# Folding camera quadcopter with remote control

**Who it is for**
- First-time pilots who want pictures from the air on holiday. They buy the set from our web shop: aircraft, battery and remote.
- Returns come from broken rotors, parcels dropped on the way and phones that do not fit the holder.

**Flight**
- Take-off mass under 250 g, the lowest registration class.
- 0.28 h (17 minutes) in the air at a 33 W average draw.
- 7.4 V battery, to suit our USB charge lead. It comes out without tools.
- Full lift 4.4 N, which is 1.1 N at each rotor.
- Holds its place and returns by GPS. Control range 200 m.
- The camera tilts from the remote, from level to at least 65° down.

**Handling**
- Folds by hand, rotors on, to fit 180 × 180 × 80 mm. No more than 3 N at an arm's end; never folds in flight.
- Belly at least 12 mm off the ground.
- Flies again after a 1 m fall onto a hard floor.
- The owner can change a rotor blade with one small screwdriver.

**Remote**
- Two thumb sticks. Runs on AAA cells (10.5 × 44.5 mm).
- Holds a phone 70 to 77 mm wide and up to 9 mm thick, clear of the thumbs.
- Two folding antennas on show, which buyers look for in shop pictures.

**Making and cost**
- 100,000 sets a year, at a factory cost of 22 USD.
- The maker is a toy moulder with its own assembly line. Its moulds take at most two side slides.
- The line fits finished wire harnesses with their plugs on. It does no soldering.

---

### What 250 g and 33 W leave for the rotors

At 250 g each rotor hovers at 0.61 N. I take air at 1.2 kg/m³ and a rotor that turns 55% of its shaft power into ideal lift power.

| Drive | Shaft power in hover, four rotors | Verdict |
|---|---|---|
| Brushed motors, direct, 75 mm rotors | 34 W | Uses the whole 33 W before motor losses |
| Brushless motors, direct, large rotors | 16 W | Flies well, but needs four three-phase controllers; loses on the price aim |
| Brushed motors, geared, 159 mm rotors | 16 W | Chosen |

The gearing is needed: a 159 mm rotor at the motor's 40,000 rpm would have a tip speed of about 333 m/s. A 9-tooth pinion on a 52-tooth crown gear gives 5.8 to 1, so the rotor turns at 7,000 rpm.

At 1.1 N a rotor needs about 9.6 W, or 13 mN m. The drive gives 14 mN m at 2 A, which is also the limit of the arm's plug. That margin is thin.

### Four long arms in a small parcel

The arms are 90 and 92 mm from hinge to rotor, and front and rear rotors stand 172 mm apart. The rotor discs therefore miss each other by 13 mm.

| Folding layout | Result |
|---|---|
| All arms at one height | Hinges are 87 mm apart along the body, but each arm with its pod is over 100 mm long: they collide |
| Two heights, front over rear | Chosen: motor axes 51.5 and 24 mm above the ground |
| One-piece rotors | Lengthwise, a folded front rotor makes the parcel 207 mm long; crosswise, over 240 mm wide |
| Hinged blades | Chosen: they lie back along the arms |

The rear arms fold first, through 120°. Their hubs top out at 42.5 mm and pass 0.5 mm under the deck as drawn. Hinge play lets a pushed-up hub rise about 1 mm, so the deck must be raised. The front arms then fold through 108° above them.

### A motor that lies down

An upright 20 mm motor with its pinion and two walls needs a pod of about 25 mm. Two such pods with their hubs take 68 of the 80 mm, leaving 12 for legs and gaps. Laid along the arm, the motor fits a pod 16.8 mm high. The price is a crown gear, whose mesh depends on height, so a shim picked for each lot of mouldings sets it.

The rotor shaft runs with 0.04 mm play in two oiled bronze bushes. Tooth load is 14 mN m / 8.15 mm = 1.7 N. Slots above and below the motor let the rotor's wash through.

### A hinge for lift, click and wires

Lift puts 1.1 N × 90 mm on the front hinge. Its two 8 mm journals are 12.5 mm apart between centres, so each carries 8 N, or 0.33 MPa over 8 × 3 mm.

A steel leaf clicks into a notch when the arm is open and when it is folded. I estimate that it lets go at 115 to 125 mN m. The rotor's reaction is 14 mN m, and a hand at the rotor needs about 1.4 N.

Four leads rise through the 4.4 mm bore of the upper journal. The plug cannot pass that bore, so a 1.3 mm slit admits the leads sideways, the thickest being 1.1 mm. A tongue on the lower arm shell then shuts the slit.

### Camera, battery and legs

The camera drum tilts 75°. Its servo gives 20 mN m, and 28 teeth driving 32 make that 23 at the drum. A foam washer drags with an estimated 3 mN m, which stops the camera nodding within the gear play.

Two 1,300 mAh cells hold 9.6 Wh. The pack slides in at the tail; one pinch lifts its latch and draws it out. The GPS module sits in the nose, 41 mm ahead of the battery socket. Long front legs and short rear ones hold the belly 15.5 mm up.

### Phone and antennas

The jaws open from 62.7 to 85.7 mm between their pads. The holder slides out 64 mm, which puts the phone's edge 13 mm beyond the centred stick caps and 7 mm beyond a cap pushed fully forward. The spring grips with an estimated 3 to 7.7 N.

The two folding antennas are ornaments; a chip antenna with an amplifier does the work. The shop page should not sell them as aerials. They must be raised before the phone slide is drawn out.

### Pieces and how they are made

At 100,000 sets a year moulds pay for nearly everything. The outer walls of body and arms get 1° of draft, and no mould has more than two slides.

| Pieces | Material | Process and what it asks |
|---|---|---|
| Body shells, deck, arm shells, legs, hub bars, camera halves | ABS | Injection moulding; the shells' ribs and bosses thicken toward their roots |
| Blades | PP | Injection moulding; edges no thinner than 0.7 mm |
| Crown gear, servo gear, slide keeper | Acetal | Injection moulding; crown gear filled through three gates on its spokes |
| Pinion | PA6 | Injection moulding; gate on the end face |
| Nose inserts, light covers | PC | Injection moulding |
| Battery case, lid, latch | ABS | Injection moulding; latch staked on |
| Remote shells and cell door, buttons, stick domes and caps, antennas and their bases, phone holder | ABS | Injection moulding |
| Detent leaf | Stainless spring steel 301 | Sheared from strip, formed on a multi-slide |
| Rotor shaft | Cold-heading steel C10C | Headed, knurled, cross-drilled, ground |
| Cushions; jaw pads | Rubber | Pressed; die-cut |
| Jaw spring | Spring steel | Coiled |
| Circuit boards | FR4 | Assembled and soldered |

Motors, servo, bushes, shims, camera head, GPS, video and flow modules, stick units, switches, plugs and screws are bought.

### Wiring

Each arm has two motor leads and two light leads on one four-pin plug. The left sockets are turned round, so one harness layout serves all arms. The battery socket is soldered under the main board, and a channel in the deck takes the push and pull of the pack's plug.

### Assembly and service

1. Build each arm in its lower shell, lay in the harness, and close it with three screws.
2. Fit modules, camera and rear arms in the bottom shell, then the deck.
3. Add GPS, main board, power button and front arms; plug in; close the top shell with seven screws from below.
4. Lock each rotor to its shaft with a cross screw, and slide in the battery.
5. Build the remote face down: phone holder, buttons, antennas, board with sticks, back shell, cells and door.

To change a blade, the owner takes out the cross screw and the hub's two screws, all with the same cross recess.

### Check against the brief

The model does not yet have the changes called for above and below: it still has the low deck, arms that stop firmly at open, the shorter front openings, the battery bay for the present flight cells and the shallow AAA bay.

- **Under 250 g:** estimated at 230 g; to be weighed.
- **0.28 h at 33 W:** needs 9.24 of the pack's 9.62 Wh. To be tested; there is almost no reserve. An empty pack would drop the aircraft on whoever is below, so the processor must watch the pack's voltage, which the circuit does not provide for yet: at a first level it must bring the aircraft home and land it, and at a second, lower one land it where it is. The way home counts toward the 0.28 h; how much it takes, and how much must remain at touchdown, has to be tested, and sets the two levels. A remainder beyond the 0.38 Wh left over calls for larger cells and a larger bay, out of the 20 g still free.
- **7.4 V, battery out without tools:** met, with two 3.7 V cells in series and a thumb latch. Whether our USB charge lead fits the pack's three-blade plug must be checked.
- **4.4 N lift:** to be tested; about 7% torque margin. A shortfall calls for stronger motors and plugs.
- **GPS return, 200 m range:** to be tested.
- **Camera tilt:** met, 75° against 65°.
- **Folded size:** met, about 157 × 152 × 70 mm with the blades laid back, against 180 × 180 × 80. Raising the deck takes a little of the 10 mm left in height.
- **Folding force, no folding in flight:** about 1.4 N and eight times the rotor's reaction by estimate; to be tested.
- **Belly clearance:** met, 15.5 mm against 12.
- **1 m fall:** missed at the worst place, by estimate. The rear arm's open stop yields at about 17 N on the rotor, and the fall's 2.26 J would need 133 mm to stop in. A taller stop needs a taller hinge root. The front arm's stop bears on 7 mm² where the rear one has 5, which is far too little as well. Before release all four arms must instead be made to give way past open under a blow, the front ones in openings that reach further toward the nose; arms and body, which then share the rest of the fall, have to be drop-tested. The force at which each arm lets go, and how far it then swings, are still to be worked out.
- **Blade change:** met, three screws and one screwdriver.
- **Dropped parcels:** not shown; the packing has to be designed and drop-tested.
- **Sticks and AAA cells:** met for the sticks. The three cells fit in length, 44.5 mm in 47.5; the bay leaves 0.1 mm over their 10.5 mm diameter, within moulding tolerance, and must be deeper.
- **Phone:** met for width, 62.7 to 85.7 mm, and for thickness with about 10 mm under the lips. Clear of the thumbs is to be tested: only 7 mm remain when a stick is pushed fully forward. If thumbs touch the phone, the slide must come out further.
- **Antennas on show:** met, as ornaments.
- **100,000 a year, two slides, no soldering on the line:** no moulded piece needs more than two slides; mould cavities and line pace for the volume are still to be worked out. The last is met only if the boards, the cells with their protection board, the leads of motors, lights, servo and modules, and the remote's back shell with its contacts and their leads arrive already soldered.
- **22 USD:** not costed; a priced parts list and assembly times are needed. Brushed motors, moulded gears, plain bushes and ornamental antennas serve it. Brush wear and dry plastic gears come with them; how many flights they must last is still to be asked, and their life tested.

design.py (build123d, millimetres) builds the pieces and their assembly, and ends with product, the parts list, where each made piece names the folder of its shop programs. Its other words: bodies: what moves as one, the first standing still; joins: how the copies of a body hold; joints: a tree, each at 0 in the pose drawn; stops: copies that meet at the end of a range; couples: gears, screws, belts and cables; springs: their two ends; cables: drawn only; order: each copy with the way it comes from, and how far; show: about six seconds of the product at work; beside: lies by the product; bends: pressed aside as the other moves; yearly: how many are made in a year; spec: the ratings, loads, sizes and flows of such a product; drives: what moves each axis; tools: tool points with their payload; balances: it walks, flies, swims or balances. Part 1 of 3:

FILE: design.py
"""Folding GPS camera quadcopter with its remote control. The nose points to -y;"right" is +x."""

import functools
import math

from build123d import *


# ---- Mouldings and screws
DRAFT = 1.0  # outer walls
RIB_DRAFT = 0.6  # ribs, bosses and core pins
WALL = 1.1  # fuselage
THIN, STOUT = 1.0, 1.3  # arms, ribs and cases; ribs that stand alone
PLAY = 0.2  # running fit between mouldings, on the diameter
GRIP, HARD_GRIP = 0.04, 0.06  # press fits in a moulding, on the diameter; each such piece is also shut in, keyed or knurled
BOND = 0.06  # room for glue, on the diameter
LASH = 0.3  # free play of a button over its switch
SMALL, SMALL_PILOT, SMALL_CLEAR, SMALL_HEAD, SMALL_BOSS = 1.4, 1.1, 1.6, 3.1, 3.0  # thread-forming screw 1.4
LARGE, LARGE_PILOT, LARGE_CLEAR, LARGE_HEAD, LARGE_BOSS = 1.7, 1.35, 1.9, 3.5, 3.6  # thread-forming screw 1.7

# ---- Arms: x runs from the hinge to the rotor, z = 0 is the seam and the motor's axis
FRONT = dict(rotor=(108, -86), z=51.5, length=90, sweep=-27, fold=108, root=7.7, top=[(15, 4.0), (46, 6.8)], leg=44.3, leads=80)
REAR = dict(rotor=(111, 86), z=24.0, length=92, sweep=29, fold=-120, root=6.9, top=[(8, 5.0), (56, 6.8)], leg=16.8, leads=140)
ARMS = {"front": FRONT, "rear": REAR}  # leads: the way in which these leave the hinge
ARM_HALF, ARM_FLARE = 6.7, 22  # half width; how far the root's flare reaches
ARM_BOTTOM = [(8, 5.5), (36, 7.2)]  # depth under the seam along the arm
ROOT_DEPTH, POD_DEPTH = ARM_BOTTOM[0][1], ARM_BOTTOM[1][1]
TOP_BEVEL, BOTTOM_BEVEL = (1.7, 2.4), (1.0, 1.0)  # across, high
POD_R, POD_RIM, POD_TOP = 12.2, 6.2, 9.6
VENT, VENT_FIRST, VENT_PITCH, VENT_ROW = (3.7, 1.7), 15.7, 6.2, 2.85  # slots over the motor, from the rotor's axis
DOME_VENT_R = 8.2
JOURNAL, JOURNAL_UP, JOURNAL_DOWN, WIRE_BORE, RING = 8.0, 3.0, 3.0, 4.4, 10.8
RING_GAP, LEAD_IN = 3.8, 0.3  # lets the leads out of the upper ring, 70 degrees from where lift and landing press the journal
WIRE_SLIT, WIRE_SLIT_AT = 1.3, 122  # through it the finished harness is laid sideways into the journal's bore
HEEL_HALF, HEEL_REACH, HEEL_FLANK = 1.0, 10.8, 28  # the open stop on the root: a wedge, which bears along the body's wall
NOTCH_APEX, NOTCH_DEPTH, NOTCH_PAST, NOTCH_RAMP = 1.55, 1.05, 1.5, (0.6, 1.4)  # square V notches for the detent
LEAF_HALF, LEAF_T, LEAF_H, LEAF_GAP, LEAF_SEAT, LEAF_BEND_R = 10.1, 0.3, 5.0, 2.1, 0.9, 1.2  # steel detent leaf, 13 N/mm
LEAF_END_PLAY = (0.1, 0.3)  # at the end that holds the arm open, and at the other; each end moves out by 0.1 to 0.16 as the leaf bends
LEAF_PRELOAD, LEAF_BITE, LEAF_FLANK = 0.6, 0.7, 40
ARM_SCREW_ROOT, ARM_SCREW_MOTOR, ARM_SCREW_TIP = 13, 36, 10.6  # from the hinge; before and beyond the rotor
POD_KEYS = (55, 125, 235, 305)  # centre the two halves of the pod, and so its two bushes, on each other
ARM_SEAT = 1.3  # the upper bosses reach so far under the seam
LIGHT_AT, LIGHT_WINDOW, LIGHT_BOARD, LIGHT_PEG = 46.5, (9.0, 4.8), (13.0, 7.4, 0.8), 5.0  # light under the arm
LIGHT_PADS, LIGHT_PEG_HOLE = (-2.6, 2.4), 1.5  # lands on the back of the light's board
LIGHT_Z = -POD_DEPTH + THIN + WALL  # underside of the light's board
LEG_SOCKET, LEG_T, CUSHION_H, CUSHION_SEAT = (7.0, 3.0), 4.4, 4.0, 2.5
STRETCH = 0.3  # rubber over its seat

# ---- Rotor drive
MOTOR_D, MOTOR_L, MOTOR_SHAFT, MOTOR_REACH, MOTOR_FACE = 10, 20, 1.0, 6, 9.6  # its face stands MOTOR_FACE from the rotor's axis
CRADLES = (12.8, 25.0)
MODULE, PINION_TEETH, CROWN_TEETH, PINION_SHIFT, BACKLASH = 0.3, 9, 52, 0.35, 0.03  # backlash with the rotor down on its lower shim; 0.13 in flight
PINION_TIP, PINION_ROOT, PINION_L, PINION_AT = 1.72, 1.05, 3.0, 8.9
CROWN_IN, CROWN_OUT, CROWN_TIP, CROWN_ROOT, CROWN_BACK, CROWN_HUB = 7.6, 8.7, 1.15, 1.8, 3.0, 5.2
BUSH_BORE, BUSH_D, BUSH_L, BUSH_LOW, BUSH_HIGH, BUSH_BOSS = 3, 6, 4, -5.8, 4.6, 8.2
SHAFT_D, SHAFT_LOW, SHAFT_HIGH, CROSS_Z, CROSS_D = 2.96, -5.6, 16.0, 11.4, 1.5
KNURL_D, KNURL_Z, PINION_GRIP = 3.1, (-1.0, 3.7), 0.03
SHIM_T, END_FLOAT = 0.5, 0.1  # the two shims are picked by thickness for each lot of mouldings: the lower sets the mesh, the upper the float
CROWN_ENDS = (BUSH_LOW + BUSH_L + SHIM_T, BUSH_HIGH - SHIM_T - END_FLOAT)
CROWN_SPOKES, SPOKE_LIFT = 6, 0.3  # the spokes pass over the pinion
CROWN_GATES = (4.6, 3)  # radius and number of the pads on the spokes, through which the wheel is filled evenly

# ---- Rotor, in the arm's z
PIVOT, BAR_W, NECK_Z, BAR_LOW, BAR_GAP, BAR_HIGH, HUB_TOP = 7.5, 7.4, 9.9, 12.9, 14.0, 16.4, 18.5
POST_D, BLADE_ROOT_D, NECK_SEAT, NECK_END = 3.2, 7.0, 2.7, -4.6
# span, leading edge, trailing edge, height of the leading edge, pitch angle, thickness
BLADE = [(2.2, 2.4, -2.4, 15.3, 2, 1.6), (5, 4.2, -4.5, 15.6, 7, 1.5), (9, 5.5, -7.9, 16.0, 14, 1.4), (14.5, 6.7, -9.8, 16.4, 17, 1.3),
         (22, 7.3, -9.4, 16.6, 17, 1.2),
         (32, 7.4, -8.5, 16.7, 16, 1.15), (48, 6.8, -6.9, 16.8, 14, 1.05), (61, 5.6, -5.6, 17.0, 13, 0.95), (69, 4.6, -4.8, 17.1, 12.5, 0.9),
         (72, 3.5, -4.0, 17.0, 12.5, 0.9)]
BLADE_CAMBER = 0.035  # of the chord
BLADE_EDGE, BLADE_RIDGE = 0.7, 0.04  # the thinnest edge that fills, with draft to both sides of the parting
BLADE_SWING = {"A": (-108, 120.5), "B": (-120.5, 108)}  # from the line of the bar until the root meets the hub
BLADES_FIRST = [(1, 0), (1, 0), (1, 0), (0, 1)]  # the order in which the blades go on the posts, the upper one first
# name, arm, side, hand of the blades, angle of the bar, angles of the two blades as they hang
ROTORS = [("front right", "front", 1, "B", -3, (-72.5, -86.5)), ("front left", "front", -1, "A", 9, (-89.5, -89.5)),
          ("rear right", "rear", 1, "A", 62, (-30.5, -22.5)), ("rear left", "rear", -1, "B", -33, (215.5, 221))]

# ---- Fuselage; half outlines run from the nose to the tail as (x, y, corner radius)
BELLY, LUG_RIM, LUG_LOW, LUG_TOP, DECK_LOW, DECK_TOP = 15.5, 18.3, 29.2, 35.2, 43.0, 44.2  # heights
CROWN_Z, CROWN_Y, CROWN_ACROSS, CROWN_ALONG = 64.5, -15, 170, 750
NOSE_Y, NOSE_R, NOSE_Z, NOSE_LEAN = -84, 83, 51, 0.45
SHELL_SIDE = [(35.4, -56, 120), (37.0, -28, 4), (25.2, -7.5, 60), (23.0, 45, 3), (14.9, 49.5, 11), (14.6, 67, 1.8)]
SHELL = [(29.0, -90, 0), *SHELL_SIDE]
DECK = [(15, -83.5, 60), (31.4, -77.8, 3), *SHELL_SIDE[:3], (23.2, 30, 0), (23.2, 52, 2), (20.3, 55.2, 1), (20.3, 63.5, 3.5), (14.7, 63.5, 0),
        (14.6, 67, 1.8)]
PANEL = [(15.9, -86), (11.7, -4.5)]  # ribbed field
PANEL_Y, PANEL_DROP, RIB_PITCH, RIB_COUNT, GROOVE_W, GROOVE_DEPTH = -5.6, 0.2, 1.75, 16, 0.9, 0.3
EYE = [(15.2, 53.0, 0.9), (26.2, 54.0, 2.5), (28.2, 57.2, 0.5), (16.6, 57.2, 1.4)]  # nose opening, as (x, z)
INSERT_RIM = 0.6  # glued behind the opening
LUG = [(22.1, 32.6, 0), (38.2, 33.0, 4), (38.2, 49.0, 2.5), (23.45, 53.4, 0), (23.45, 50.6, 0), (22.1, 50.6, 0)]
TUB_SIDE, TUB_TAIL, TUB_NOSE, TUB_CHIN = 23.2, 63.5, -78, -65
COLUMNS, COLUMN_D = [(12.2, -33), (19.0, 26)], 5.4  # screws through bottom shell and deck
DECK_SCREW = (19.0, 3)  # from above: holds deck, rear arms and camera in the bottom shell while the top is off
NOSE_SCREW, TAIL_SCREW = (24, -68), (0, 58)  # screws through the deck
DECK_PAD = 1.5  # thickens the deck from the rear column to the lug
BOARD, BOARD_T, BOARD_Z, BOARD_HOLES = (-16.5, 16.5, -27, 46), 1.0, 47.7, [(13.2, -23.7), (13.2, 42.7)]
BAROMETER, BAROMETER_FOAM, FOAM_DENT = (6.8, 19.2), (5, 5, 4), (2.6, 2.2, 1.9)  # open-cell foam keeps the rotors' draught off the chip
GPS_Y, GPS_SIZE, GPS_Z, GPS_HOLE = -58, (26, 22), 49.2, (10.5, 8.5)
VIDEO_Y, VIDEO_SIZE, VIDEO_Z, VIDEO_HOLE = 17, (25, 32), 19.9, (10, 13.5)
FLOW_Y, FLOW_SIZE = -28, 9.0
STRIP_AT, STRIP_SIZE = (9, 48), (6, 22, 0.4)  # Wi-Fi antenna on the floor
LEAD_HOLE = (0, -31.5, 16, 7, 2)  # in the deck, for the leads from below
PLUG_HOLE = (19.1, 4.8, 10.4, 0.6)  # in the deck beside each rear hinge: x, sizes and corner; passes the arm's JST PHR-4 plug
POWER_Y, POWER_Z, POWER_FLANGE, SWITCH_TRAVEL = 12, 50.4, -21.6, 0.25  # power button in the left flank
SIDE_BODY, SIDE_AXIS, SIDE_REACH, SIDE_ORIGIN = (2.56, 4.5, 3.3), 1.7, 0.83, 1.21  # Alps SKRT; its lands' origin lies behind its face
PACK_HALF, PACK_Y, PACK_Z, PACK_SEAM = 16.0, (-9, 64), (23.8, 42.7), 33.3
PACK_GRIP_HALF, PACK_END, PACK_RIBS = 13.5, 73, (66, 68, 70)  # the ribbed end by which the pack is pinched and drawn out
PACK_SCREWS, PACK_SCREW_Z = (-2.2, 67), 41.4  # close the lid, before and behind the cells
PACK_GUIDE, OVERTRAVEL = 16.3, 0.6  # side rails of the bay; how far the pack can go in past the click of its latch
CELL, CELL_Y = (29, 61, 7.8), 31
PLUG, PLUG_L, SOCKET_L, SOCKET_FLANGE = (10.0, 5.0), 5.0, 7.0, (15.0, 1.5)  # battery connector
PLUG_Z, SOCKET_Y = PACK_SEAM + PLUG[1] / 2, PACK_Y[0] - OVERTRAVEL - SOCKET_L
LATCH_Y, LATCH_HALF, LATCH_Z, LATCH_T, LATCH_SILL, LATCH_CATCH = (34.5, 71), 4.0, 19.0, 1.5, 18.2, 1.1  # the thumb frees it with 3 N
LATCH_RIBS, LATCH_PEGS, STAKE_D, STAKE_HEAD = (35.3, 44.7), (38, 42), 2.0, (3.2, 0.6)  # ribs and staked pegs under the case
CAMERA_Y, CAMERA_Z, DRUM_R, DRUM_HALF, TRUNNION, TILT = -68, 32.5, 8.5, 13.4, 5.0, 75
TILT_MODULE, DRUM_TEETH, SERVO_TEETH, TILT_FACE, TILT_THINNED = 0.5, 32, 28, 2.3, 0.04
DRAG_WASHER, DRAG_GAP = (8, 1.0), 0.7  # foam on the left trunnion: its 3 mN m keep the camera still within the gears' play
SERVO_Y = CAMERA_Y + TILT_MODULE * (DRUM_TEETH + SERVO_TEETH) / 2
SERVO_X, SERVO_HALF, SERVO_Z, SERVO_SHAFT, SERVO_FLAT = (-4, 10.2), 4.1, (20.5, 36.5), 3.0, 1.1
CHEEK = (13.7, 15.3)  # the walls that carry the trunnions
LENS_D, LENS_NECK, LENS_BASE, LENS_BASE_Y, DRUM_SCREW = 8.0, 7.0, 8.5, (-0.8, 3.0), (3.9, -4.2)
POWER_SWITCH_X = -15.6  # face of the switch on the main board
# sockets on the main board: x, y, turn, pins, pitch; the left arms' are turned round, so that one harness serves both sides
SOCKETS = {"front right": (12.6, -13.5, 90, 4, 2.0), "front left": (-12.6, -13.5, -90, 4, 2.0), "rear right": (12.6, 32.5, 90, 4, 2.0),
           "rear left": (-12.6, 32.5, -90, 4, 2.0),
           "gps": (0, -23.3, 0, 6, 1.0), "video": (-4.7, -17.5, 0, 4, 1.0), "flow": (4.7, -17.5, 0, 4, 1.0), "servo": (0, -3.5, 0, 4, 1.0)}
BATTERY_PADS = [(way * 3.0, SOCKET_Y + 4.6) for way in (1, -1)]  # the legs of the battery socket, plus and minus

# ---- Remote control, in a frame of its own: z = 0 is the seam, and the face looks to +z
REMOTE_AT, REMOTE_LEAN, REMOTE_WALL, REMOTE_FACE = (-2.4, 132.3), 16, 1.3, 8.0
REMOTE_BACK = 19.0  # depth of the sloping back under the middle
REMOTE_EDGE = [(33, -38, 50), (62, -44.3, 10), (80.5, -29, 14), (84.6, -15.5, 16), (75.5, 23, 30), (62.5, 42.3, 23)]
REMOTE_PLATE = [(33, -36.4, 50), (53, -36.8, 6), (66, -20.5, 30), (72.2, -3, 25), (68.5, 24, 22), (59.5, 38.6, 14)]
GRIPS = [([(69.6, -15), (73.6, -33), (90, -40), (90, 6), (72, 6)], 68), ([(68.2, -16.5), (72, -33.5), (74, -48), (44, -48), (52, -34)], 50)]  # ribbed fields, angle of the ribs
GRIP_PITCH, GRIP_GROOVE = 1.8, 0.8
STICK, STICK_PIVOT, STICK_TILT, STICK_DOME, STICK_CAP, STICK_RING, STICK_HOLE = (46, 10.3), 1.5, 25, 12.7, 7.6, 15.6, 10.6
DOME_SKIRT = 2.2  # the dome's rim over the stick's pivot; it stays under the ring at full tilt
STICK_LEGS, STICK_LEG, STICK_LEG_HOLE = (6.25, 5), (0.5, 1.0, 2.8), 1.4  # four legs of each stick's frame, soldered through the board
CAP_RIM, CAP_PIPS = 13.4, (3.4, 8)  # over the stick's pivot; radius and number of the pips in the thumb's hollow
BUTTONS, BUTTON_D, LAMP = [(29, -5.5), (35.2, -19.3), (50.5, -17.6)], 8.4, (-30.3, 29.8)
SHOULDER, SHOULDER_ANGLE, SHOULDER_HALF, SHOULDER_SWITCH = (66.5, 34.5), 47, 12.6, 10.1
ANTENNA, ANTENNA_L, ANTENNA_R, ANTENNA_HALF, ANTENNA_FOLDED, ANTENNA_OPEN = (39.3, 49.1), 63, 3.7, 4.5, (-3.8, 1.8), 90
ANTENNA_REST = (-6.7, 1.8)  # where each lies down
ANTENNA_GROOVES, ANTENNA_PIP = (6, 10), 0.8
FORK_HALF, TONGUE_Z, HINGE_RING = 2.05, (-2.0, 1.3), (2, 1)  # the O-ring beside the tongue is squeezed by a fifth
CHANNEL, CHANNEL_Z, HOLDER_Y, HOLDER_LIP, JAW_Y, JAW_HALF, JAW_TOP = 20.0, 1.5, (-39.3, 38.5), -33.9, 30.7, 18.3, 20.5
HOLDER_TRAVEL, JAW_TRAVEL, HOLDER_POSTS = 64, 23, (-33.5, -25)  # the phone lies clear of the sticks and the lamp
JAW_HOOK, JAW_HOOK_Z, JAW_PAD, JAW_PAD_R = 2.3, (18.2, 19.0), (26, 8.5, 1.0), 1  # each jaw's lip hooks over the phone, 1.3 beyond its rubber pad
HOLDER_SCREWS, HOLDER_SEAT = [(14.5, -28), (14.5, 24)], 2.9  # hold the slide's back
KEEPER_WING, KEEPER_PRESS, KEEPER_TRACK = 9.0, 0.25, 0.25  # the wings press harder on the tracks, at the slide's outer end
JAW_SPRING_Y, JAW_SPRING_D, JAW_SPRING_WIRE, JAW_SPRING_Z = (-20.5, 28.2), 4.0, 0.45, 4.75  # 3 N shut, 5.5 N on a phone of 75, 7.7 N at most
RADIO_BOARD, RADIO_Z, RADIO_T = [(62, -27.5, 2), (65.5, -20, 2), (65.5, 23, 2), (55.5, 32.5, 2)], -3.0, 1.6  # RADIO_Z: its top
REMOTE_SCREWS, RADIO_SCREW = [(58.5, -24), (47, 29)], (24, -16)
CELL_SOCKET = (-14, -6)  # under the radio board, plus to the right; its pins stand beside the way of the slide's keeper
AAA_D, AAA_L, BAY_HALF, BAY_Y, DOOR_T, DOOR_SCREW = 10.3, 44.3, 24.6, 17.3, 1.2, 28.6
DOOR_PILOT = 5.5  # from the seat of the door's screws to the floor of their holes


# ---------------------------------------------------------------- shapes that all mouldings use
def tan(degrees):
    return math.tan(math.radians(degrees))


def polar(r, degrees, about=(0, 0)):
    return about[0] + r * math.cos(math.radians(degrees)), about[1] + r * math.sin(math.radians(degrees))


def between(rows, s):
    """The value at s on a ramp between two rows, level before and after."""
    (a, u), (b, v) = rows
    return u + (v - u) * min(max((s - a) / (b - a), 0), 1)


def rect(x0, x1, y0, y1, r=0):
    return [(x0, y0, r), (x1, y0, r), (x1, y1, r), (x0, y1, r)]


def centred(x, y, w, h, r=0):
    return rect(x - w / 2, x + w / 2, y - h / 2, y + h / 2, r)


def swung(points, degrees, about=(0, 0)):
    """Corners turned about the origin, which then moves to about."""
    return [(*polar(p[1], degrees + 90, polar(p[0], degrees, about)), *p[2:]) for p in points]


def whole(half):
    """A symmetric outline from its right half."""
    return [*half, *[(-p[0], *p[1:]) for p in reversed(half) if p[0]]]


def outline(points, z=0, inset=0, on=Plane.XY):
    """A closed wire through the corners (x, y, radius), moved inward by inset."""
    at = [Vector(p[0], p[1], z) for p in points]
    hand = math.copysign(1, sum(a.X * b.Y - b.X * a.Y for a, b in zip(at, at[1:] + at[:1])))
    corners = []
    for k, p in enumerate(at):
        come, go = (p - at[k - 1]).normalized(), (at[(k + 1) % len(at)] - p).normalized()
        turn = math.atan2(come.cross(go).Z, come.dot(go))
        inward = (Vector(-come.Y - go.Y, come.X + go.X) * hand).normalized()
        tip = p + inward * (inset / math.cos(turn / 2))
        if len(points[k]) < 3 or not points[k][2]:
            corners.append([tip])
            continue
        convex = math.copysign(1, turn * hand)
        r = max(points[k][2] - convex * inset, 0.2)
        reach = r * math.tan(abs(turn) / 2)
        corners.append([tip - come * reach, tip + inward * (convex * r * (1 / math.cos(turn / 2) - 1)), tip + go * reach])
    edges = []
    for this, following in zip(corners, corners[1:] + corners[:1]):
        edges += [Edge.make_three_point_arc(*this)] if len(this) == 3 else []
        edges.append(Edge.make_line(this[-1], following[0]))
    return Wire(edges).transform_shape(on.reverse_transform)


def stack(*levels):
    """A solid with straight walls between outlines, each given as (corners, z, inset) or with its plane as well."""
    return Solid.make_loft([outline(*level) for level in levels], ruled=True)


def prism(points, z0, z1, draft=0, inset=0, on=Plane.XY):
    """True to the outline at z0; toward z1 the walls lean in by draft, or out if it is negative."""
    if not draft:
        return Solid.extrude(Face(outline(points, z0, inset, on)), on.z_dir * (z1 - z0))
    return stack((points, z0, inset, on), (points, z1, inset + abs(z1 - z0) * tan(draft), on))


def rib(points, tip, root):
    """True to the outline at its tip, and thicker toward its root."""
    return prism(points, tip, root, -RIB_DRAFT)


def peg(x, y, z0, z1, d, draft=0, on=Plane.XY):
    """A round of diameter d at z0, leaning as a prism does."""
    base = Plane(on.from_local_coords((x, y, z0)), on.x_dir, on.z_dir * (z1 - z0))
    high = abs(z1 - z0)
    return Solid.make_cone(d / 2, d / 2 - high * tan(draft), high, base) if draft else Solid.make_cylinder(d / 2, high, base)


def boss(x, y, tip, root, d):
    return peg(x, y, tip, root, d, -RIB_DRAFT)


def pilot(x, y, mouth, end, d):
    """A cored hole for a thread-forming screw; so small a pin draws without draft."""
    return peg(x, y, mouth, end, d)


def turned(profile, x=0, y=0):
    """A solid of revolution from the corners (r, z, radius) of its section."""
    return Solid.revolve(Face(outline(profile, on=Plane.XZ)), 360, Axis.Z).translate((x, y, 0))


def paired(*solids):
    """The solids of the right side, and their mirror images on the left."""
    return [*solids, *[s.mirror(Plane.YZ) for s in solids]]


def involute(angle):
    return math.tan(angle) - angle


def tooth_half_angle(module, teeth, shift, r, thinned=0):
    """Half the angle that a 20 degree involute tooth covers at radius r."""
    pitch, pressure = module * teeth / 2, math.radians(20)
    thick = module * (math.pi / 2 + 2 * shift * math.tan(pressure)) - thinned
    return thick / (2 * pitch) + involute(pressure) - involute(math.acos(min(pitch * math.cos(pressure) / r, 1)))


def gear_face(module, teeth, root, tip, shift=0, first=0, thinned=0, on=Plane.XY):
    """The outline of a spur gear with one tooth at the angle first."""
    start, edges = max(module * teeth / 2 * math.cos(math.radians(20)), root + 0.05), []
    for k in range(teeth):
        spot = lambda r, side, k=k: Vector(polar(r, first + 360 * k / teeth + side * math.degrees(tooth_half_angle(module, teeth, shift, r, thinned))))
        up, down = ([spot(r, side) for r in (root, start, (start + tip) / 2, tip)] for side in (-1, 1))
        edges += [Edge.make_line(*up[:2]), Edge.make_three_point_arc(*up[1:]), Edge.make_line(up[3], down[3]),
                  Edge.make_three_point_arc(*down[:0:-1]), Edge.make_line(down[1], down[0]), Edge.make_line(down[0], spot(root, -1, k + 1))]
    return Face(Wire(edges).transform_shape(on.reverse_transform))


@functools.cache
def make_screw(d, length):
    """Thread-forming pan-head screw with a cross recess."""
    head, high = 0.95 * d, 0.83 * d
    with BuildPart() as screw:
        add(turned([(0, -length), (0.1 * d, -length), (d / 2, 0.8 * d - length), (d / 2, 0), (head, 0), (head, 0.55 * high), (0.7 * head, high),
                    (0, high)]))
        with Locations((0, 0, high)):
            Box(1.1 * d, 0.25 * d, high, mode=Mode.SUBTRACT)
            Box(0.25 * d, 1.1 * d, high, mode=Mode.SUBTRACT)
    return screw.part


# ---------------------------------------------------------------- arms
def hinge(arm):
    """Where the right arm's hinge stands in plan."""
    return polar(-arm["length"], arm["sweep"], arm["rotor"])


def on_arm(arm, s, t, folded=False):
    """The place in plan of a point of the right arm, open or folded."""
    angle = arm["sweep"] + arm["fold"] * folded
    return polar(t, angle + 90, polar(s, angle, hinge(arm)))


def arm_half_width(arm, s):
    return between([(3, arm["root"] - 0.2), (ARM_FLARE, ARM_HALF)], s)


def arm_beam(arm, side, wall):
    """The beam above (side 1) or below the seam; with a wall, the room in it."""
    heights, (across, high) = (arm["top"], TOP_BEVEL) if side > 0 else (ARM_BOTTOM, BOTTOM_BEVEL)
    flare = [3, ARM_FLARE] if arm["root"] - 0.2 > ARM_HALF + 0.01 else []
    sections = []
    for s in sorted({2.5 if wall else 0, *flare, heights[0][0], heights[1][0], arm["length"] - 6}):
        w, h, past = arm_half_width(arm, s), between(heights, s), 1.0 if wall else 0
        edge = w - (h - high) * tan(DRAFT)
        corners = [(w + past * tan(DRAFT), -side * (past + wall)), (edge, side * (h - high)), (edge - across, side * h)]
        sections.append((whole(corners), s, wall, Plane.YZ))
    return stack(*sections)


def arm_skin(arm, side, wall=0):
    """Root, beam and pod above (side 1) or below the seam; with a wall, the room in them."""
    past, pod_r, root = -side * (1.0 if wall else 0), POD_R - wall, arm["root"] - 1.8 * wall
    high = arm["top"][0][1] - 1.7 * wall if side > 0 else ROOT_DEPTH - wall  # the roof is thicker under the journal
    if side > 0:
        dome = [(pod_r - 0.12, POD_RIM - 0.1), (6.0, POD_TOP - wall)] if wall else [(pod_r - 0.12, POD_RIM + 0.7, 1.5), (7.2, POD_TOP, 9)]
    else:
        bevel = BOTTOM_BEVEL[0] - 0.55 * wall
        dome = [(pod_r - 0.13, wall + bevel - POD_DEPTH), (pod_r - 0.13 - bevel, wall - POD_DEPTH)]
    barrel = turned([(0, past), (root, past), (root - 0.1, side * (high - 0.4)), (root - 0.5, side * high), (0, side * high)])
    return arm_beam(arm, side, wall).fuse(barrel, turned([(0, past), (pod_r, past), *dome, (0, dome[-1][1])], arm["length"]))


def arm_screws(arm):
    """Place along the arm, and height at which the two bosses meet."""
    return [(ARM_SCREW_ROOT, -ARM_SEAT), (arm["length"] - ARM_SCREW_MOTOR, -ARM_SEAT), (arm["length"] + ARM_SCREW_TIP, 0)]


def counterbores(arm):
    """Room for the screws' heads in the lower shell; the one at the tip breaks out of the pod."""
    tip, half = arm["length"] + ARM_SCREW_TIP, SMALL_HEAD / 2
    return [*[boss(s, 0, z - WALL, -9, SMALL_HEAD) for s, z in arm_screws(arm)[:2]],
            rib([(tip - half, -half, 1.5), (tip + 3, -half), (tip + 3, half), (tip - half, half, 1.5)], -WALL, -9)]


def motor_cradles(arm, side):
    """Two ribs in each shell, which pinch the motor. A bead of silicone at its rear stop keeps it from turning, and peels off for a change."""
    rotor = arm["length"]
    bore = peg(0, 0, rotor - MOTOR_FACE - MOTOR_L, rotor - MOTOR_FACE, MOTOR_D - GRIP, on=Plane.YZ)
    return [rib(centred(rotor - r, 0, THIN, 16), side * 0.1, side * 9).cut(bore) for r in CRADLES]


def bush_seat(x, floor, way):
    """Grips the bush near its floor, and opens toward its mouth as a lead-in."""
    r = (BUSH_D - HARD_GRIP) / 2
    return turned([(0, floor), (r, floor), (r, floor + way * 2.8), (r + 0.18, floor + way * (BUSH_L + 0.1)), (0, floor + way * (BUSH_L + 0.1))],
                  x)


def detent_notches(arm, side):
    """Two notches, open and folded, each a little past its stop. They flare at the lower end, which bends the leaf back as the arm goes in."""
    past, apex = math.copysign(NOTCH_PAST, arm["fold"]), arm["root"] - NOTCH_APEX
    vee = [(apex + w, way * w) for w, way in ((NOTCH_APEX - NOTCH_DEPTH, -1), (3, -1), (3, 1), (NOTCH_APEX - NOTCH_DEPTH, 1))]
    plans = [swung(vee, side * (180 - arm["sweep"] - fold)) for fold in (-past, arm["fold"] + past)]
    return [stack((plan, 0.1, 0), (plan, NOTCH_RAMP[1] - ROOT_DEPTH, -0.05), (plan, -ROOT_DEPTH - 0.1, -NOTCH_RAMP[0])) for plan in plans]


def wire_slit(arm):
    """Opens the upper shell's root and journal from the bore to the seam; a tongue of the lower shell shuts it again."""
    return rib(swung(rect(0, 12, -WIRE_SLIT / 2, WIRE_SLIT / 2), WIRE_SLIT_AT), arm["top"][0][1] + JOURNAL_UP + 0.5, -1)


def slit_post(arm):
    """Carries the tongue up to the journal's end, so that no lead drops into the slit as it turns past the ring's gap"""
    top, strip = arm["top"][0][1], lambda inner, outer: swung(rect(inner, outer, -THIN / 2, THIN / 2), WIRE_SLIT_AT)
    return [rib(strip(WIRE_BORE / 2 + 0.1, JOURNAL / 2 - 0.3), top + JOURNAL_UP, THIN / 2 - ROOT_DEPTH - JOURNAL_DOWN),
            rib(strip(JOURNAL / 2 - 1, arm["root"] - 2), top - 0.5, THIN / 2 - ROOT_DEPTH)]


def pod_keys(rotor):
    """Four short arcs that enter the upper pod line to line."""
    r, floor = POD_R - THIN - 0.03, THIN - POD_DEPTH - 0.1
    ring = turned([(r - THIN - 0.1, floor), (r + 0.3, floor), (r + 0.3, 0), (r, 0), (r - 0.02, 1.0), (r - LEAD_IN, 1.4), (r - THIN, 1.4)], rotor)
    return [ring & rib(swung(centred(r, 0, 4, 2.4), angle, (rotor, 0)), 2, -POD_DEPTH) for angle in POD_KEYS]


def journal_bore(x, y, mouth, end):
    """The bore of an upper ring, with its lead-in."""
    r = (JOURNAL + PLAY) / 2
    return turned([(0, mouth - 0.1), (r + LEAD_IN + 0.1, mouth - 0.1), (r, mouth + LEAD_IN), (r - (end - mouth) * tan(RIB_DRAFT), end), (0, end)], x, y)


def ring_gap(arm, mouth, end):
    return rib(swung(rect(0, 7, -RING_GAP / 2, RING_GAP / 2), arm["leads"], hinge(arm)), end, mouth)


def ring_gusset(arm, reach, tip, root):
    """Backs the upper ring where lift and landing press the journal on it."""
    return rib(swung(rect(-reach, -JOURNAL / 2 - 0.6, -THIN / 2, THIN / 2), arm["sweep"], hinge(arm)), tip, root)


def heel_half(r):
    """Half the heel's width at r behind the hinge."""
    return HEEL_HALF + (HEEL_REACH - r) * tan(HEEL_FLANK)


def dome_vents(arm):
    with BuildPart() as pins:
        with BuildSketch(Plane.XY.offset(4.6)):
            with Locations((arm["length"], 0)), PolarLocations(DOME_VENT_R, 6, 30):
                Trapezoid(3.1, 2.2, 76, rotation=90)
        extrude(amount=6)
    return pins.solids()


def make_arm_top(kind):
    arm = ARMS[kind]
    rotor, root_top = arm["length"], arm["top"][0][1]
    with BuildPart() as room:
        add(arm_skin(arm, 1, THIN))
        add([*motor_cradles(arm, 1), boss(rotor, 0, BUSH_HIGH, 10, BUSH_BOSS), boss(rotor + ARM_SCREW_TIP, 0, -2, 10, SMALL_BOSS - 0.05)],
            mode=Mode.SUBTRACT)
    with BuildPart() as shell:
        add(arm_skin(arm, 1))
        add([prism([(-r, way * heel_half(r)) for r, way in ((HEEL_REACH, -1), (5.5, -1), (5.5, 1), (HEEL_REACH, 1))], 0, root_top - 0.6,
                   RIB_DRAFT),
             turned([(0, root_top - 0.5), (JOURNAL / 2, root_top - 0.5), (JOURNAL / 2, root_top + JOURNAL_UP - 0.3),
                     (JOURNAL / 2 - 0.3, root_top + JOURNAL_UP), (0, root_top + JOURNAL_UP)])])
        add(room.part, mode=Mode.SUBTRACT)
        ceiling = lambda s: between(arm["top"], s) - THIN / 2
        add([boss(s, 0, z, ceiling(s), SMALL_BOSS) for s, z in arm_screws(arm)[:2]])
        add([rib(centred(s, 0, STOUT, 2.4), LIGHT_Z + LIGHT_BOARD[2], ceiling(s))
             for s in (rotor - LIGHT_AT - LIGHT_PEG, rotor - LIGHT_AT + LIGHT_PEG)])  # hold the light down
        add([pilot(s, 0, z - 0.1, z + 4.3, SMALL_PILOT) for s, z in arm_screws(arm)], mode=Mode.SUBTRACT)
        add([boss(0, 0, 1, 10, WIRE_BORE), peg(rotor, 0, 0, 11, BUSH_BORE + 0.5), bush_seat(rotor, BUSH_HIGH + BUSH_L, -1)], mode=Mode.SUBTRACT)
        add(wire_slit(arm), mode=Mode.SUBTRACT)
        with BuildSketch(Plane.XY.offset(4.6)):
            with Locations((rotor - VENT_FIRST - 1.5 * VENT_PITCH, 0)), GridLocations(VENT_PITCH, 2 * VENT_ROW, 4, 2):
                SlotOverall(*VENT)
        extrude(amount=6, mode=Mode.SUBTRACT)
        add(dome_vents(arm), mode=Mode.SUBTRACT)
    return shell.part


def make_arm_bottom(kind, side=1):
    """The right (side 1) and the left shell differ in their notches."""
    arm = ARMS[kind]
    rotor, floor = arm["length"], THIN - POD_DEPTH
    back = rotor - MOTOR_FACE - MOTOR_L
    with BuildPart() as room:
        add(arm_skin(arm, -1, THIN))
        add([*motor_cradles(arm, -1), boss(rotor, 0, BUSH_LOW + BUSH_L, -8, BUSH_BOSS),
             rib(rect(back - 0.1 - THIN, back - 0.1, -8, 8), -2.5, -8),
             rib(rect(rotor - MOTOR_FACE + 0.1, rotor - MOTOR_FACE + 0.1 + THIN, -4, 4), -2.5, -8),  # end stops of the motor
             *[boss(s, 0, z, -8, SMALL_HEAD + 2 * THIN) for s, z in arm_screws(arm)]], mode=Mode.SUBTRACT)
    with BuildPart() as shell:
        add(arm_skin(arm, -1))
        low = -ROOT_DEPTH - JOURNAL_DOWN
        add([turned([(0, low), (JOURNAL / 2 - 0.3, low), (JOURNAL / 2, low + 0.3), (JOURNAL / 2, 0.5 - ROOT_DEPTH), (0, 0.5 - ROOT_DEPTH)]),
             prism(centred(rotor, 0, LEG_SOCKET[0] + 2.3, LEG_T + 2.3, 1.5), 0.5 - POD_DEPTH, -POD_DEPTH - LEG_SOCKET[1], DRAFT)])
        add(room.part, mode=Mode.SUBTRACT)
        spigot = arm["root"] - 1.8 * THIN - 0.04  # passes the stop's load from the upper shell to the lower journal
        add(turned([(spigot - STOUT - 0.1, 0.5 - ROOT_DEPTH), (spigot + 0.3, 0.5 - ROOT_DEPTH), (spigot + 0.3, 0), (spigot, 0),
                    (spigot - 0.02, 1.5),
                    (spigot - 0.3, 1.8), (spigot - STOUT, 1.8)]) & prism(rect(-9, 1.5, -9, 9), -ROOT_DEPTH, 2, RIB_DRAFT))
        tabs = [centred(s, way * (ARM_HALF - THIN - 0.6), 2.4, THIN) for s in (25, rotor - 32) for way in (1, -1)]  # locate the upper shell
        add([prism(tab, 0, 1.2)
             for tab in tabs] + [prism([(x, y + math.copysign(0.4, y) * (abs(y) > min(abs(p[1]) for p in tab))) for x, y, _ in tab], 0,
                                       floor - 0.1, -RIB_DRAFT) for tab in tabs])
        add(pod_keys(rotor))
        add(rib(swung(rect(spigot - 0.6, arm["root"] - 0.2, -WIRE_SLIT / 2 + 0.02, WIRE_SLIT / 2 - 0.02), WIRE_SLIT_AT), arm["top"][0][1] - 0.5, -0.5))
        add([*[peg(s, 0, -9, 1, SMALL_CLEAR) for s, _ in arm_screws(arm)], *counterbores(arm)], mode=Mode.SUBTRACT)
        add([boss(0, 0, low + THIN, -2, JOURNAL - 2.4),
             bush_seat(rotor, BUSH_LOW, 1), peg(rotor, 0, BUSH_LOW, BUSH_LOW - 0.3, BUSH_BORE + 1),
             prism(centred(rotor, 0, LEG_SOCKET[0] + BOND, LEG_T + BOND), -POD_DEPTH, -12),
             prism(centred(rotor - LIGHT_AT, 0, LIGHT_WINDOW[0] + PLAY, LIGHT_WINDOW[1] + PLAY, 1.6), floor + 0.2, -9),
             *detent_notches(arm, side)], mode=Mode.SUBTRACT)
        add(slit_post(arm))
        with BuildSketch(Plane.XY.offset(-POD_DEPTH)):  # the rotor's wash leaves under the motor
            with Locations((rotor - VENT_FIRST - VENT_PITCH / 2, 0)), GridLocations(VENT_PITCH, 2 * VENT_ROW, 2, 2):
                Rectangle(*VENT)
        extrude(amount=THIN + 0.1, mode=Mode.SUBTRACT)
    return shell.part


def leaf_apex():
    """Where the outer faces of the nose's two flanks would meet."""
    return LEAF_GAP + LEAF_PRELOAD + LEAF_BITE + (LEAF_BEND_R + LEAF_T) * (1 / math.sin(math.radians(LEAF_FLANK)) - 1)


def make_detent_leaf():
    """Its face lies on x = 0 and its nose points to +x, into a notch of the arm's root; the upper shell's rim keeps it down.
    It is drawn free, with its nose as far into the root as the arm bends it."""
    apex, inner, outer = leaf_apex(), LEAF_BEND_R, LEAF_BEND_R + LEAF_T
    hollow = apex - LEAF_T / math.sin(math.radians(LEAF_FLANK))
    foot, back = apex * tan(LEAF_FLANK), (hollow + LEAF_T) * tan(LEAF_FLANK)
    plan = [(0, -LEAF_HALF), (0, -foot, inner), (apex, 0, outer), (0, foot, inner), (0, LEAF_HALF), (-LEAF_T, LEAF_HALF), (-LEAF_T, back, outer),
            (hollow, 0, inner), (-LEAF_T, -back, outer), (-LEAF_T, -LEAF_HALF)]
    with BuildPart() as leaf:
        add(prism(plan, 0, LEAF_H))
    return leaf.part


def leaf_place(arm):
    """The middle of the right leaf's face, at its lower edge."""
    x, y = hinge(arm)
    return x - arm["root"] - LEAF_GAP, y, arm["z"] - ROOT_DEPTH + 0.1


def leaf_posts(arm, root):
    """Two posts carry the leaf's ends, which tilt and slide on them as it bends; two ribs before it keep it upright until the arm is in."""
    x, y, z = leaf_place(arm)
    span = lambda way, near, far: sorted((y + way * near, y + way * far))
    posts = []
    for way in (1, -1):
        end = LEAF_HALF + LEAF_END_PLAY[way * arm["fold"] > 0]
        seat = rib(rect(x - LEAF_T, x + 2, y - end, y + end), z, z + LEAF_H + 1)
        posts += [rib(rect(x - LEAF_T - STOUT, x + THIN, *span(way, LEAF_HALF - LEAF_SEAT, end + 0.05 + THIN)), z + LEAF_H, root) - seat,
                  rib(rect(x + 0.1, x + 0.1 + THIN, *span(way, 6.0, 7.8)), z + LEAF_H, root)]
    return posts


def make_light_cover():
    low, floor = -POD_DEPTH - 0.6, THIN - POD_DEPTH
    with BuildPart() as cover:
        add([prism(centred(0, 0, *LIGHT_BOARD[:2], 1), floor, LIGHT_Z), prism(centred(0, 0, *LIGHT_WINDOW, 1.5), floor, low)])
        add([peg(way * LIGHT_PEG, 0, LIGHT_Z, LIGHT_Z + LIGHT_BOARD[2] - 0.1, LIGHT_PEG_HOLE - 0.1) for way in (1, -1)])
        add(prism(centred(0, 0, LIGHT_WINDOW[0] - 2 * WALL, LIGHT_WINDOW[1] - 2 * WALL, 0.5), low + WALL, 0), mode=Mode.SUBTRACT)
    return cover.part


def make_light_board():
    with BuildPart() as board:
        with BuildSketch():
            Rectangle(*LIGHT_BOARD[:2])
            with GridLocations(2 * LIGHT_PEG, 0, 2, 1):
                Circle(LIGHT_PEG_HOLE / 2, mode=Mode.SUBTRACT)
        extrude(amount=LIGHT_BOARD[2])
    return board.part


def make_leg(kind):
    """Hangs from z = 0, the pod's floor; it is moulded lying on its side."""
    end = CUSHION_H - ARMS[kind]["leg"]
    half, deep = LEG_SOCKET[0] / 2, LEG_SOCKET[1]
    with BuildPart() as leg:
        add(prism(whole([(1.5, end - CUSHION_SEAT, 0.4), (1.5, end), (2.6, end), (half + 1.1, -deep), (half, -deep), (half, -0.5),
                         (half - 0.4, -0.1)]), -LEG_T / 2, LEG_T / 2, on=Plane.XZ))
        pocket = whole([(1.3, end + 1.3, 0.5), (half - 1, -deep - 2, 0.5)])
        add([prism(pocket, way * 0.6, way * LEG_T, -3, on=Plane.XZ) for way in (1, -1)], mode=Mode.SUBTRACT)
    return leg.part


def make_cushion():
    with BuildPart() as cushion:
        add(turned([(0, 0), (2.6, 0), (3.4, 0.8), (3.8, CUSHION_H), (0, CUSHION_H)]))
        add(prism(centred(0, 0, 3 - STRETCH, LEG_T - STRETCH), CUSHION_H - CUSHION_SEAT, CUSHION_H), mode=Mode.SUBTRACT)
    return cushion.part


# ---------------------------------------------------------------- rotor drive
def make_motor_can():
    with BuildPart() as can:
        Cylinder(MOTOR_D / 2, MOTOR_L, align=(Align.CENTER, Align.CENTER, Align.MAX))
        chamfer(can.edges().group_by(Axis.Z)[-1], 0.3)
        add(peg(0, 0, 0, 0.5, 3.5))  # nose of the front bearing
        add(peg(0, 0, 1.5 - MOTOR_L, 1, MOTOR_SHAFT + 0.06), mode=Mode.SUBTRACT)
    return can.part


def make_motor_shaft():
    with BuildPart() as shaft:
        add(peg(0, 0, 1.6 - MOTOR_L, MOTOR_REACH, MOTOR_SHAFT))
        chamfer(shaft.edges().group_by(Axis.Z)[-1], 0.1)
    return shaft.part


def make_pinion():
    with BuildPart() as pinion:
        extrude(gear_face(MODULE, PINION_TEETH, PINION_ROOT, PINION_TIP, PINION_SHIFT, 90), PINION_L, (0, 0, 1))
        add(peg(0, 0, 0, PINION_L, MOTOR_SHAFT - PINION_GRIP), mode=Mode.SUBTRACT)
    return pinion.part


def crown_tooth_section(r):
    """At each radius the crown is a rack to the pinion, with a pressure angle of its own."""
    rolling = r * PINION_TEETH / CROWN_TEETH
    pressure = math.acos(MODULE * PINION_TEETH / 2 * math.cos(math.radians(20)) / rolling)
    gap = 2 * rolling * tooth_half_angle(MODULE, PINION_TEETH, PINION_SHIFT, rolling) + BACKLASH
    half = lambda z: (2 * math.pi * r / CROWN_TEETH - gap) / 2 + (z - rolling) * math.tan(pressure)
    return whole([(half(z), z) for z in (CROWN_TIP, CROWN_ROOT)]), r, 0, Plane.YZ


def make_crown_gear():
    """Drawn at rest: its hub stands on the lower shim, and the teeth are still free. Thrust lifts it by END_FLOAT, to the upper shim."""
    low, high = CROWN_ENDS
    with BuildPart() as gear:
        with BuildSketch(Plane.XY.offset(CROWN_ROOT)):
            Circle(CROWN_OUT + 0.05)
            Circle(CROWN_IN - 0.4, mode=Mode.SUBTRACT)
        extrude(amount=CROWN_BACK - CROWN_ROOT)
        with BuildSketch(Plane.XY.offset(CROWN_ROOT + SPOKE_LIFT)):
            with PolarLocations(5.2, CROWN_SPOKES):
                Rectangle(6.4, 1.2)
        extrude(amount=CROWN_BACK - CROWN_ROOT)
        add(turned([(0, low), (CROWN_HUB / 2 - 0.05, low), (CROWN_HUB / 2, CROWN_ROOT), (CROWN_HUB / 2, CROWN_BACK),
                    (CROWN_HUB / 2 - 0.05, high), (0, high)]))
        with PolarLocations(*CROWN_GATES):
            add(peg(0, 0, CROWN_ROOT + SPOKE_LIFT, high, 1.6))
        with PolarLocations(0, CROWN_TEETH, 180 / CROWN_TEETH):
            add(stack(crown_tooth_section(CROWN_IN), crown_tooth_section(CROWN_OUT)))
        add(peg(0, 0, low, high, KNURL_D - HARD_GRIP), mode=Mode.SUBTRACT)
    return gear.part


def make_rotor_shaft():
    """Knurled where the crown gear sits, and ground on either side."""
    with BuildPart() as shaft:
        add(peg(0, 0, SHAFT_LOW, SHAFT_HIGH, SHAFT_D))
        chamfer(shaft.edges().filter_by(GeomType.CIRCLE), 0.3)
        add(peg(0, 0, *KNURL_Z, KNURL_D))
        add(peg(0, CROSS_Z, -2, 2, CROSS_D, on=Plane.XZ), mode=Mode.SUBTRACT)
    return shaft.part


def make_bush():
    with BuildPart() as bush:
        add(peg(0, 0, 0, BUSH_L, BUSH_D))
        Hole(BUSH_BORE / 2)
        chamfer(bush.edges().filter_by(GeomType.CIRCLE), 0.2)
    return bush.part


def make_washer(bore, d, thick):
    with BuildPart() as washer:
        with BuildSketch():
            Circle(d / 2)
            Circle(bore / 2, mode=Mode.SUBTRACT)
        extrude(amount=thick)
    return washer.part


# ---------------------------------------------------------------- rotor
def cross_screw_hole(reach=5):
    """Clearance on the head's side of the shaft, pilot beyond it."""
    return peg(0, CROSS_Z, 0, -reach, SMALL_CLEAR, on=Plane.XZ).fuse(peg(0, CROSS_Z, 0, reach, SMALL_PILOT, on=Plane.XZ))


def make_hub_bottom():
    with BuildPart() as hub:
        with BuildSketch(Plane.XY.offset(BAR_LOW)):
            SlotCenterToCenter(2 * PIVOT, BAR_W)
        extrude(amount=BAR_GAP - BAR_LOW)
        add([prism(whole([(2.6, NECK_SEAT, 1), (2.6, -1.5, 1), (1.5, NECK_END, 0.6)]), BAR_LOW, NECK_Z), peg(0, 0, BAR_GAP, BAR_HIGH, 5.2)])
        add([peg(0, 0, NECK_Z, BAR_HIGH, SHAFT_D + 0.06), cross_screw_hole(),
             *[peg(way * PIVOT, 0, BAR_LOW, BAR_GAP, SMALL_CLEAR) for way in (1, -1)]], mode=Mode.SUBTRACT)
    return hub.part


def make_hub_top():
    with BuildPart() as hub:
        with BuildSketch(Plane.XY.offset(BAR_HIGH)):
            SlotCenterToCenter(2 * PIVOT + 0.8, BAR_W)
        extrude(amount=HUB_TOP - BAR_HIGH)
        fillet(hub.edges().group_by(Axis.Z)[-1], 0.4)
        with BuildSketch(Plane.XY.offset(HUB_TOP)):  # eight pockets between the ribs
            SlotCenterToCenter(2 * PIVOT + 0.8, BAR_W - 2.1)
            Rectangle(3 * PIVOT, 1.1, mode=Mode.SUBTRACT)
            Circle(2.1, mode=Mode.SUBTRACT)
            with GridLocations(12.6, 0, 2, 1):
                Rectangle(0.9, BAR_W, mode=Mode.SUBTRACT)
            Rectangle(0.9, BAR_W, mode=Mode.SUBTRACT)
        extrude(amount=-0.5, mode=Mode.SUBTRACT)
        add([peg(way * PIVOT, 0, BAR_GAP, BAR_HIGH, POST_D) for way in (1, -1)])
        add([peg(way * PIVOT, 0, BAR_GAP, BAR_HIGH + 1, SMALL_PILOT) for way in (1, -1)], mode=Mode.SUBTRACT)
    return hub.part


def camber_point(row, f, above=0):
    """The point of a blade's section at the fraction f of the chord behind the leading edge."""
    span, lead, trail, z, pitch, _ = row
    chord = lead - trail
    return Vector(span, lead - f * chord, z - f * chord * tan(pitch) + 4 * BLADE_CAMBER * chord * f * (1 - f) + above)


def blade_section(row):
    fractions, swell = (0, 0.12, 0.35, 0.7, 1), (0, 0.75, 1, 0.6, 0)
    upper, lower = ([camber_point(row, f, way * (BLADE_EDGE + k * (row[5] - BLADE_EDGE)) / 2) for f, k in zip(fractions, swell)]
                    for way in (1, -1))
    ridges = [Wire.make_polygon([upper[k], camber_point(row, fractions[k]) + (0, way * BLADE_RIDGE, 0), lower[k]], close=False)
              for k, way in ((0, 1), (-1, -1))]
    return Wire([*[Edge.make_spline(side, parameters=list(fractions)) for side in (upper, lower)], *ridges[0].edges(), *ridges[1].edges()])


def make_blade(hand):
    """Blade A turns anticlockwise seen from above; B is its mirror image."""
    with BuildPart() as blade:
        add(Solid.make_loft([blade_section(row) for row in BLADE]))
        add([peg(0, 0, (BAR_GAP + BAR_HIGH) / 2, face, BLADE_ROOT_D, DRAFT) for face in (BAR_GAP + 0.1, BAR_HIGH - 0.1)])
        add(peg(0, 0, BAR_GAP, BAR_HIGH, POST_D + PLAY), mode=Mode.SUBTRACT)
        if hand == "B":
            mirror(about=Plane.XZ, mode=Mode.REPLACE)
    return blade.part


# ---------------------------------------------------------------- fuselage
def crowned(section, apex_y):
    """A section (x, z) carried along the fuselage's lengthwise arch, which is highest at apex_y."""
    return Solid.make_loft([section.translate((0, apex_y + y, -y * y / (2 * CROWN_ALONG))) for y in (-90, 0, 90)])


def crown_height(x):
    return CROWN_Z - x * x / (2 * CROWN_ACROSS)


def under_crown(wall):
    left, top, right = (Vector(x, 0, crown_height(x) - wall) for x in (-45, 0, 45))
    low = [Vector(x, 0, 30) for x in (45, -45)]
    return crowned(Wire([Edge.make_spline([left, top, right]), *Wire.make_polygon([right, *low, left], close=False).edges()]), CROWN_Y)

def nose_cone(wall):
    """The round nose, which leans back above NOSE_Z."""
    r = NOSE_R - wall
    return turned([(0, 40), (r + 0.2, 40), (r, NOSE_Z - 0.2 * wall, 4 - wall), (r - 16 * NOSE_LEAN - 0.1 * wall, NOSE_Z + 16 - 0.2 * wall),
                   (0, NOSE_Z + 16 - 0.2 * wall)]).rotate(Axis.Z, 90).translate((0, NOSE_Y + NOSE_R, 0))


def groove_places():
    return [RIB_PITCH * (k - (RIB_COUNT - 1) / 2) for k in range(RIB_COUNT)]


def panel_recess(wall=0):
    """The ribbed field, which sinks toward the nose; with a wall, the swelling under it."""
    height = lambda x, sunk=0: Vector(x, 0, crown_height(x) - PANEL_DROP - sunk)
    if wall:
        floor = [height(x, wall + GROOVE_DEPTH) for x in range(-18, 19, 6)]
    else:
        floor = [height(-18), *[p for x in groove_places()
                                for p in (height(x - GROOVE_W / 2), height(x, GROOVE_DEPTH), height(x + GROOVE_W / 2))], height(18)]
    sweep = crowned(Wire.make_polygon([*floor, Vector(18, 0, 70), Vector(-18, 0, 70)]), PANEL_Y)
    return sweep & prism(whole(PANEL), 56, 68, -3, -wall)


def nose_grooves():
    """The grooves of the ribbed field run on down the nose."""
    def floor(x, z):
        return Vector(x, NOSE_Y + NOSE_R - math.sqrt((NOSE_R - (z - NOSE_Z) * NOSE_LEAN) ** 2 - x * x), z)

    vee = [(0, GROOVE_DEPTH), (-GROOVE_W, -GROOVE_DEPTH), (GROOVE_W, -GROOVE_DEPTH)]
    return [Solid.extrude(Face(outline(vee)), floor(x, 63) - floor(x, NOSE_Z - 1)).translate(floor(x, NOSE_Z - 1)) for x in groove_places()]


def top_shell_skin(wall=0):
    """The outer body of the top shell; with a wall, the room in it."""
    with BuildPart() as skin:
        add(prism(whole(SHELL), DECK_TOP - (1 if wall else 0), 66, DRAFT, wall))
        add(nose_cone(wall), mode=Mode.INTERSECT)
        add(under_crown(wall), mode=Mode.INTERSECT)
        if not wall:
            fillet([e for e in skin.edges() if e.bounding_box().min.Z > NOSE_Z + 3], 1.2)
    return skin.part


def eye_opening(inset=0, reach=100):
    return prism(EYE, 72, reach, -DRAFT, inset + 0.15, Plane.XZ)


def arm_gap():
    """The long opening in the right flank, in which the front arm swings and lies folded."""
    top = FRONT["z"] + 0.4
    return prism([(-58.3, 40), (-4.0, 40), (-4.6, top + 6.3, 1), (-28, top + 4.5, 20), (-57.9, top + 4.0, 1)], 22, 45, on=Plane.YZ)


def power_gap():
    return prism([(POWER_Y - 3.25, 40), (POWER_Y + 3.25, 40), (POWER_Y + 3.1, POWER_Z + 1.6), (POWER_Y - 3.1, POWER_Z + 1.6)], -21, -28,
                 on=Plane.YZ)


def top_screws():
    """Place of each screw that holds the top shell, and the height of its boss's end."""
    pairs = [(*COLUMNS[0], 0), (*COLUMNS[1], DECK_PAD), (*NOSE_SCREW, 0)]
    return [(way * x, y, DECK_TOP + pad) for x, y, pad in pairs for way in (1, -1)] + [(*TAIL_SCREW, DECK_TOP + 1.8)]


def make_top_shell():
    x, y = hinge(FRONT)
    seat = FRONT["z"] + FRONT["top"][0][1] + PLAY
    ring = boss(x, y, seat, 64, RING).cut(journal_bore(x, y, seat, 65), ring_gap(FRONT, seat - 1, 65))
    with BuildPart() as room:
        add(top_shell_skin(WALL))
        add(panel_recess(WALL), mode=Mode.SUBTRACT)
        brace = rib([polar(0.6 * way, 0, end) for end, way in (((x, y - 4.8), 1), ((x, y - 4.8), -1), (NOSE_SCREW, -1), (NOSE_SCREW, 1))],
                    seat + 0.8, 66)
        add([*paired(ring, brace, ring_gusset(FRONT, 11, seat + 0.8, 66)), *[boss(*screw, 66, LARGE_BOSS) for screw in top_screws()]], mode=Mode.SUBTRACT)
    with BuildPart() as shell:
        add(top_shell_skin())
        add(panel_recess(), mode=Mode.SUBTRACT)
        add(nose_grooves(), mode=Mode.SUBTRACT)
        add(room.part, mode=Mode.SUBTRACT)
        add([*paired(arm_gap() - peg(x, y, seat, 64, RING + 1), eye_opening()), power_gap()], mode=Mode.SUBTRACT)
        add([pilot(x, y, z - 0.1, z + 7.5, LARGE_PILOT) for x, y, z in top_screws()], mode=Mode.SUBTRACT)
    return shell.part


def make_nose_insert(side):
    """Tinted pane that fills a nose opening from inside."""
    with BuildPart() as insert:
        add(eye_opening(0.05) & (nose_cone(0.35) - nose_cone(WALL + 0.3)))
        add(prism(EYE, 72, 90, 0, -INSERT_RIM, Plane.XZ) & (nose_cone(WALL + 0.02) - nose_cone(WALL + 1.1)))
        if side < 0:
            mirror(about=Plane.YZ, mode=Mode.REPLACE)
    return insert.part


def heel_stop(arm, side, s):
    """Points of the line along which the heel of the open right arm bears."""
    return [on_arm(arm, -r, side * (heel_half(r) + 0.02)) for r in s]


def upper_lug(wall=0):
    """The right lug over the rear arm; with a wall, the room in it."""
    if wall:
        return prism([(18, LUG[0][1], 0), *LUG[1:3], (26.5, 52.5, 0), (26.5, LUG[-1][1], 0), (18, LUG[-1][1], 0)], LUG_LOW - 1, LUG_TOP - wall,
                     DRAFT, wall)
    return stack((LUG, LUG_LOW, 0), (LUG, LUG_TOP - 0.8, 0.1), (LUG, LUG_TOP, 0.6))


def socket_plan():
    """The battery socket from above, with the flange at its back."""
    half, flange = PLUG[0] / 2 + 1, SOCKET_Y + SOCKET_FLANGE[1]
    return whole([(SOCKET_FLANGE[0] / 2, SOCKET_Y), (SOCKET_FLANGE[0] / 2, flange), (half, flange), (half, SOCKET_Y + SOCKET_L)])
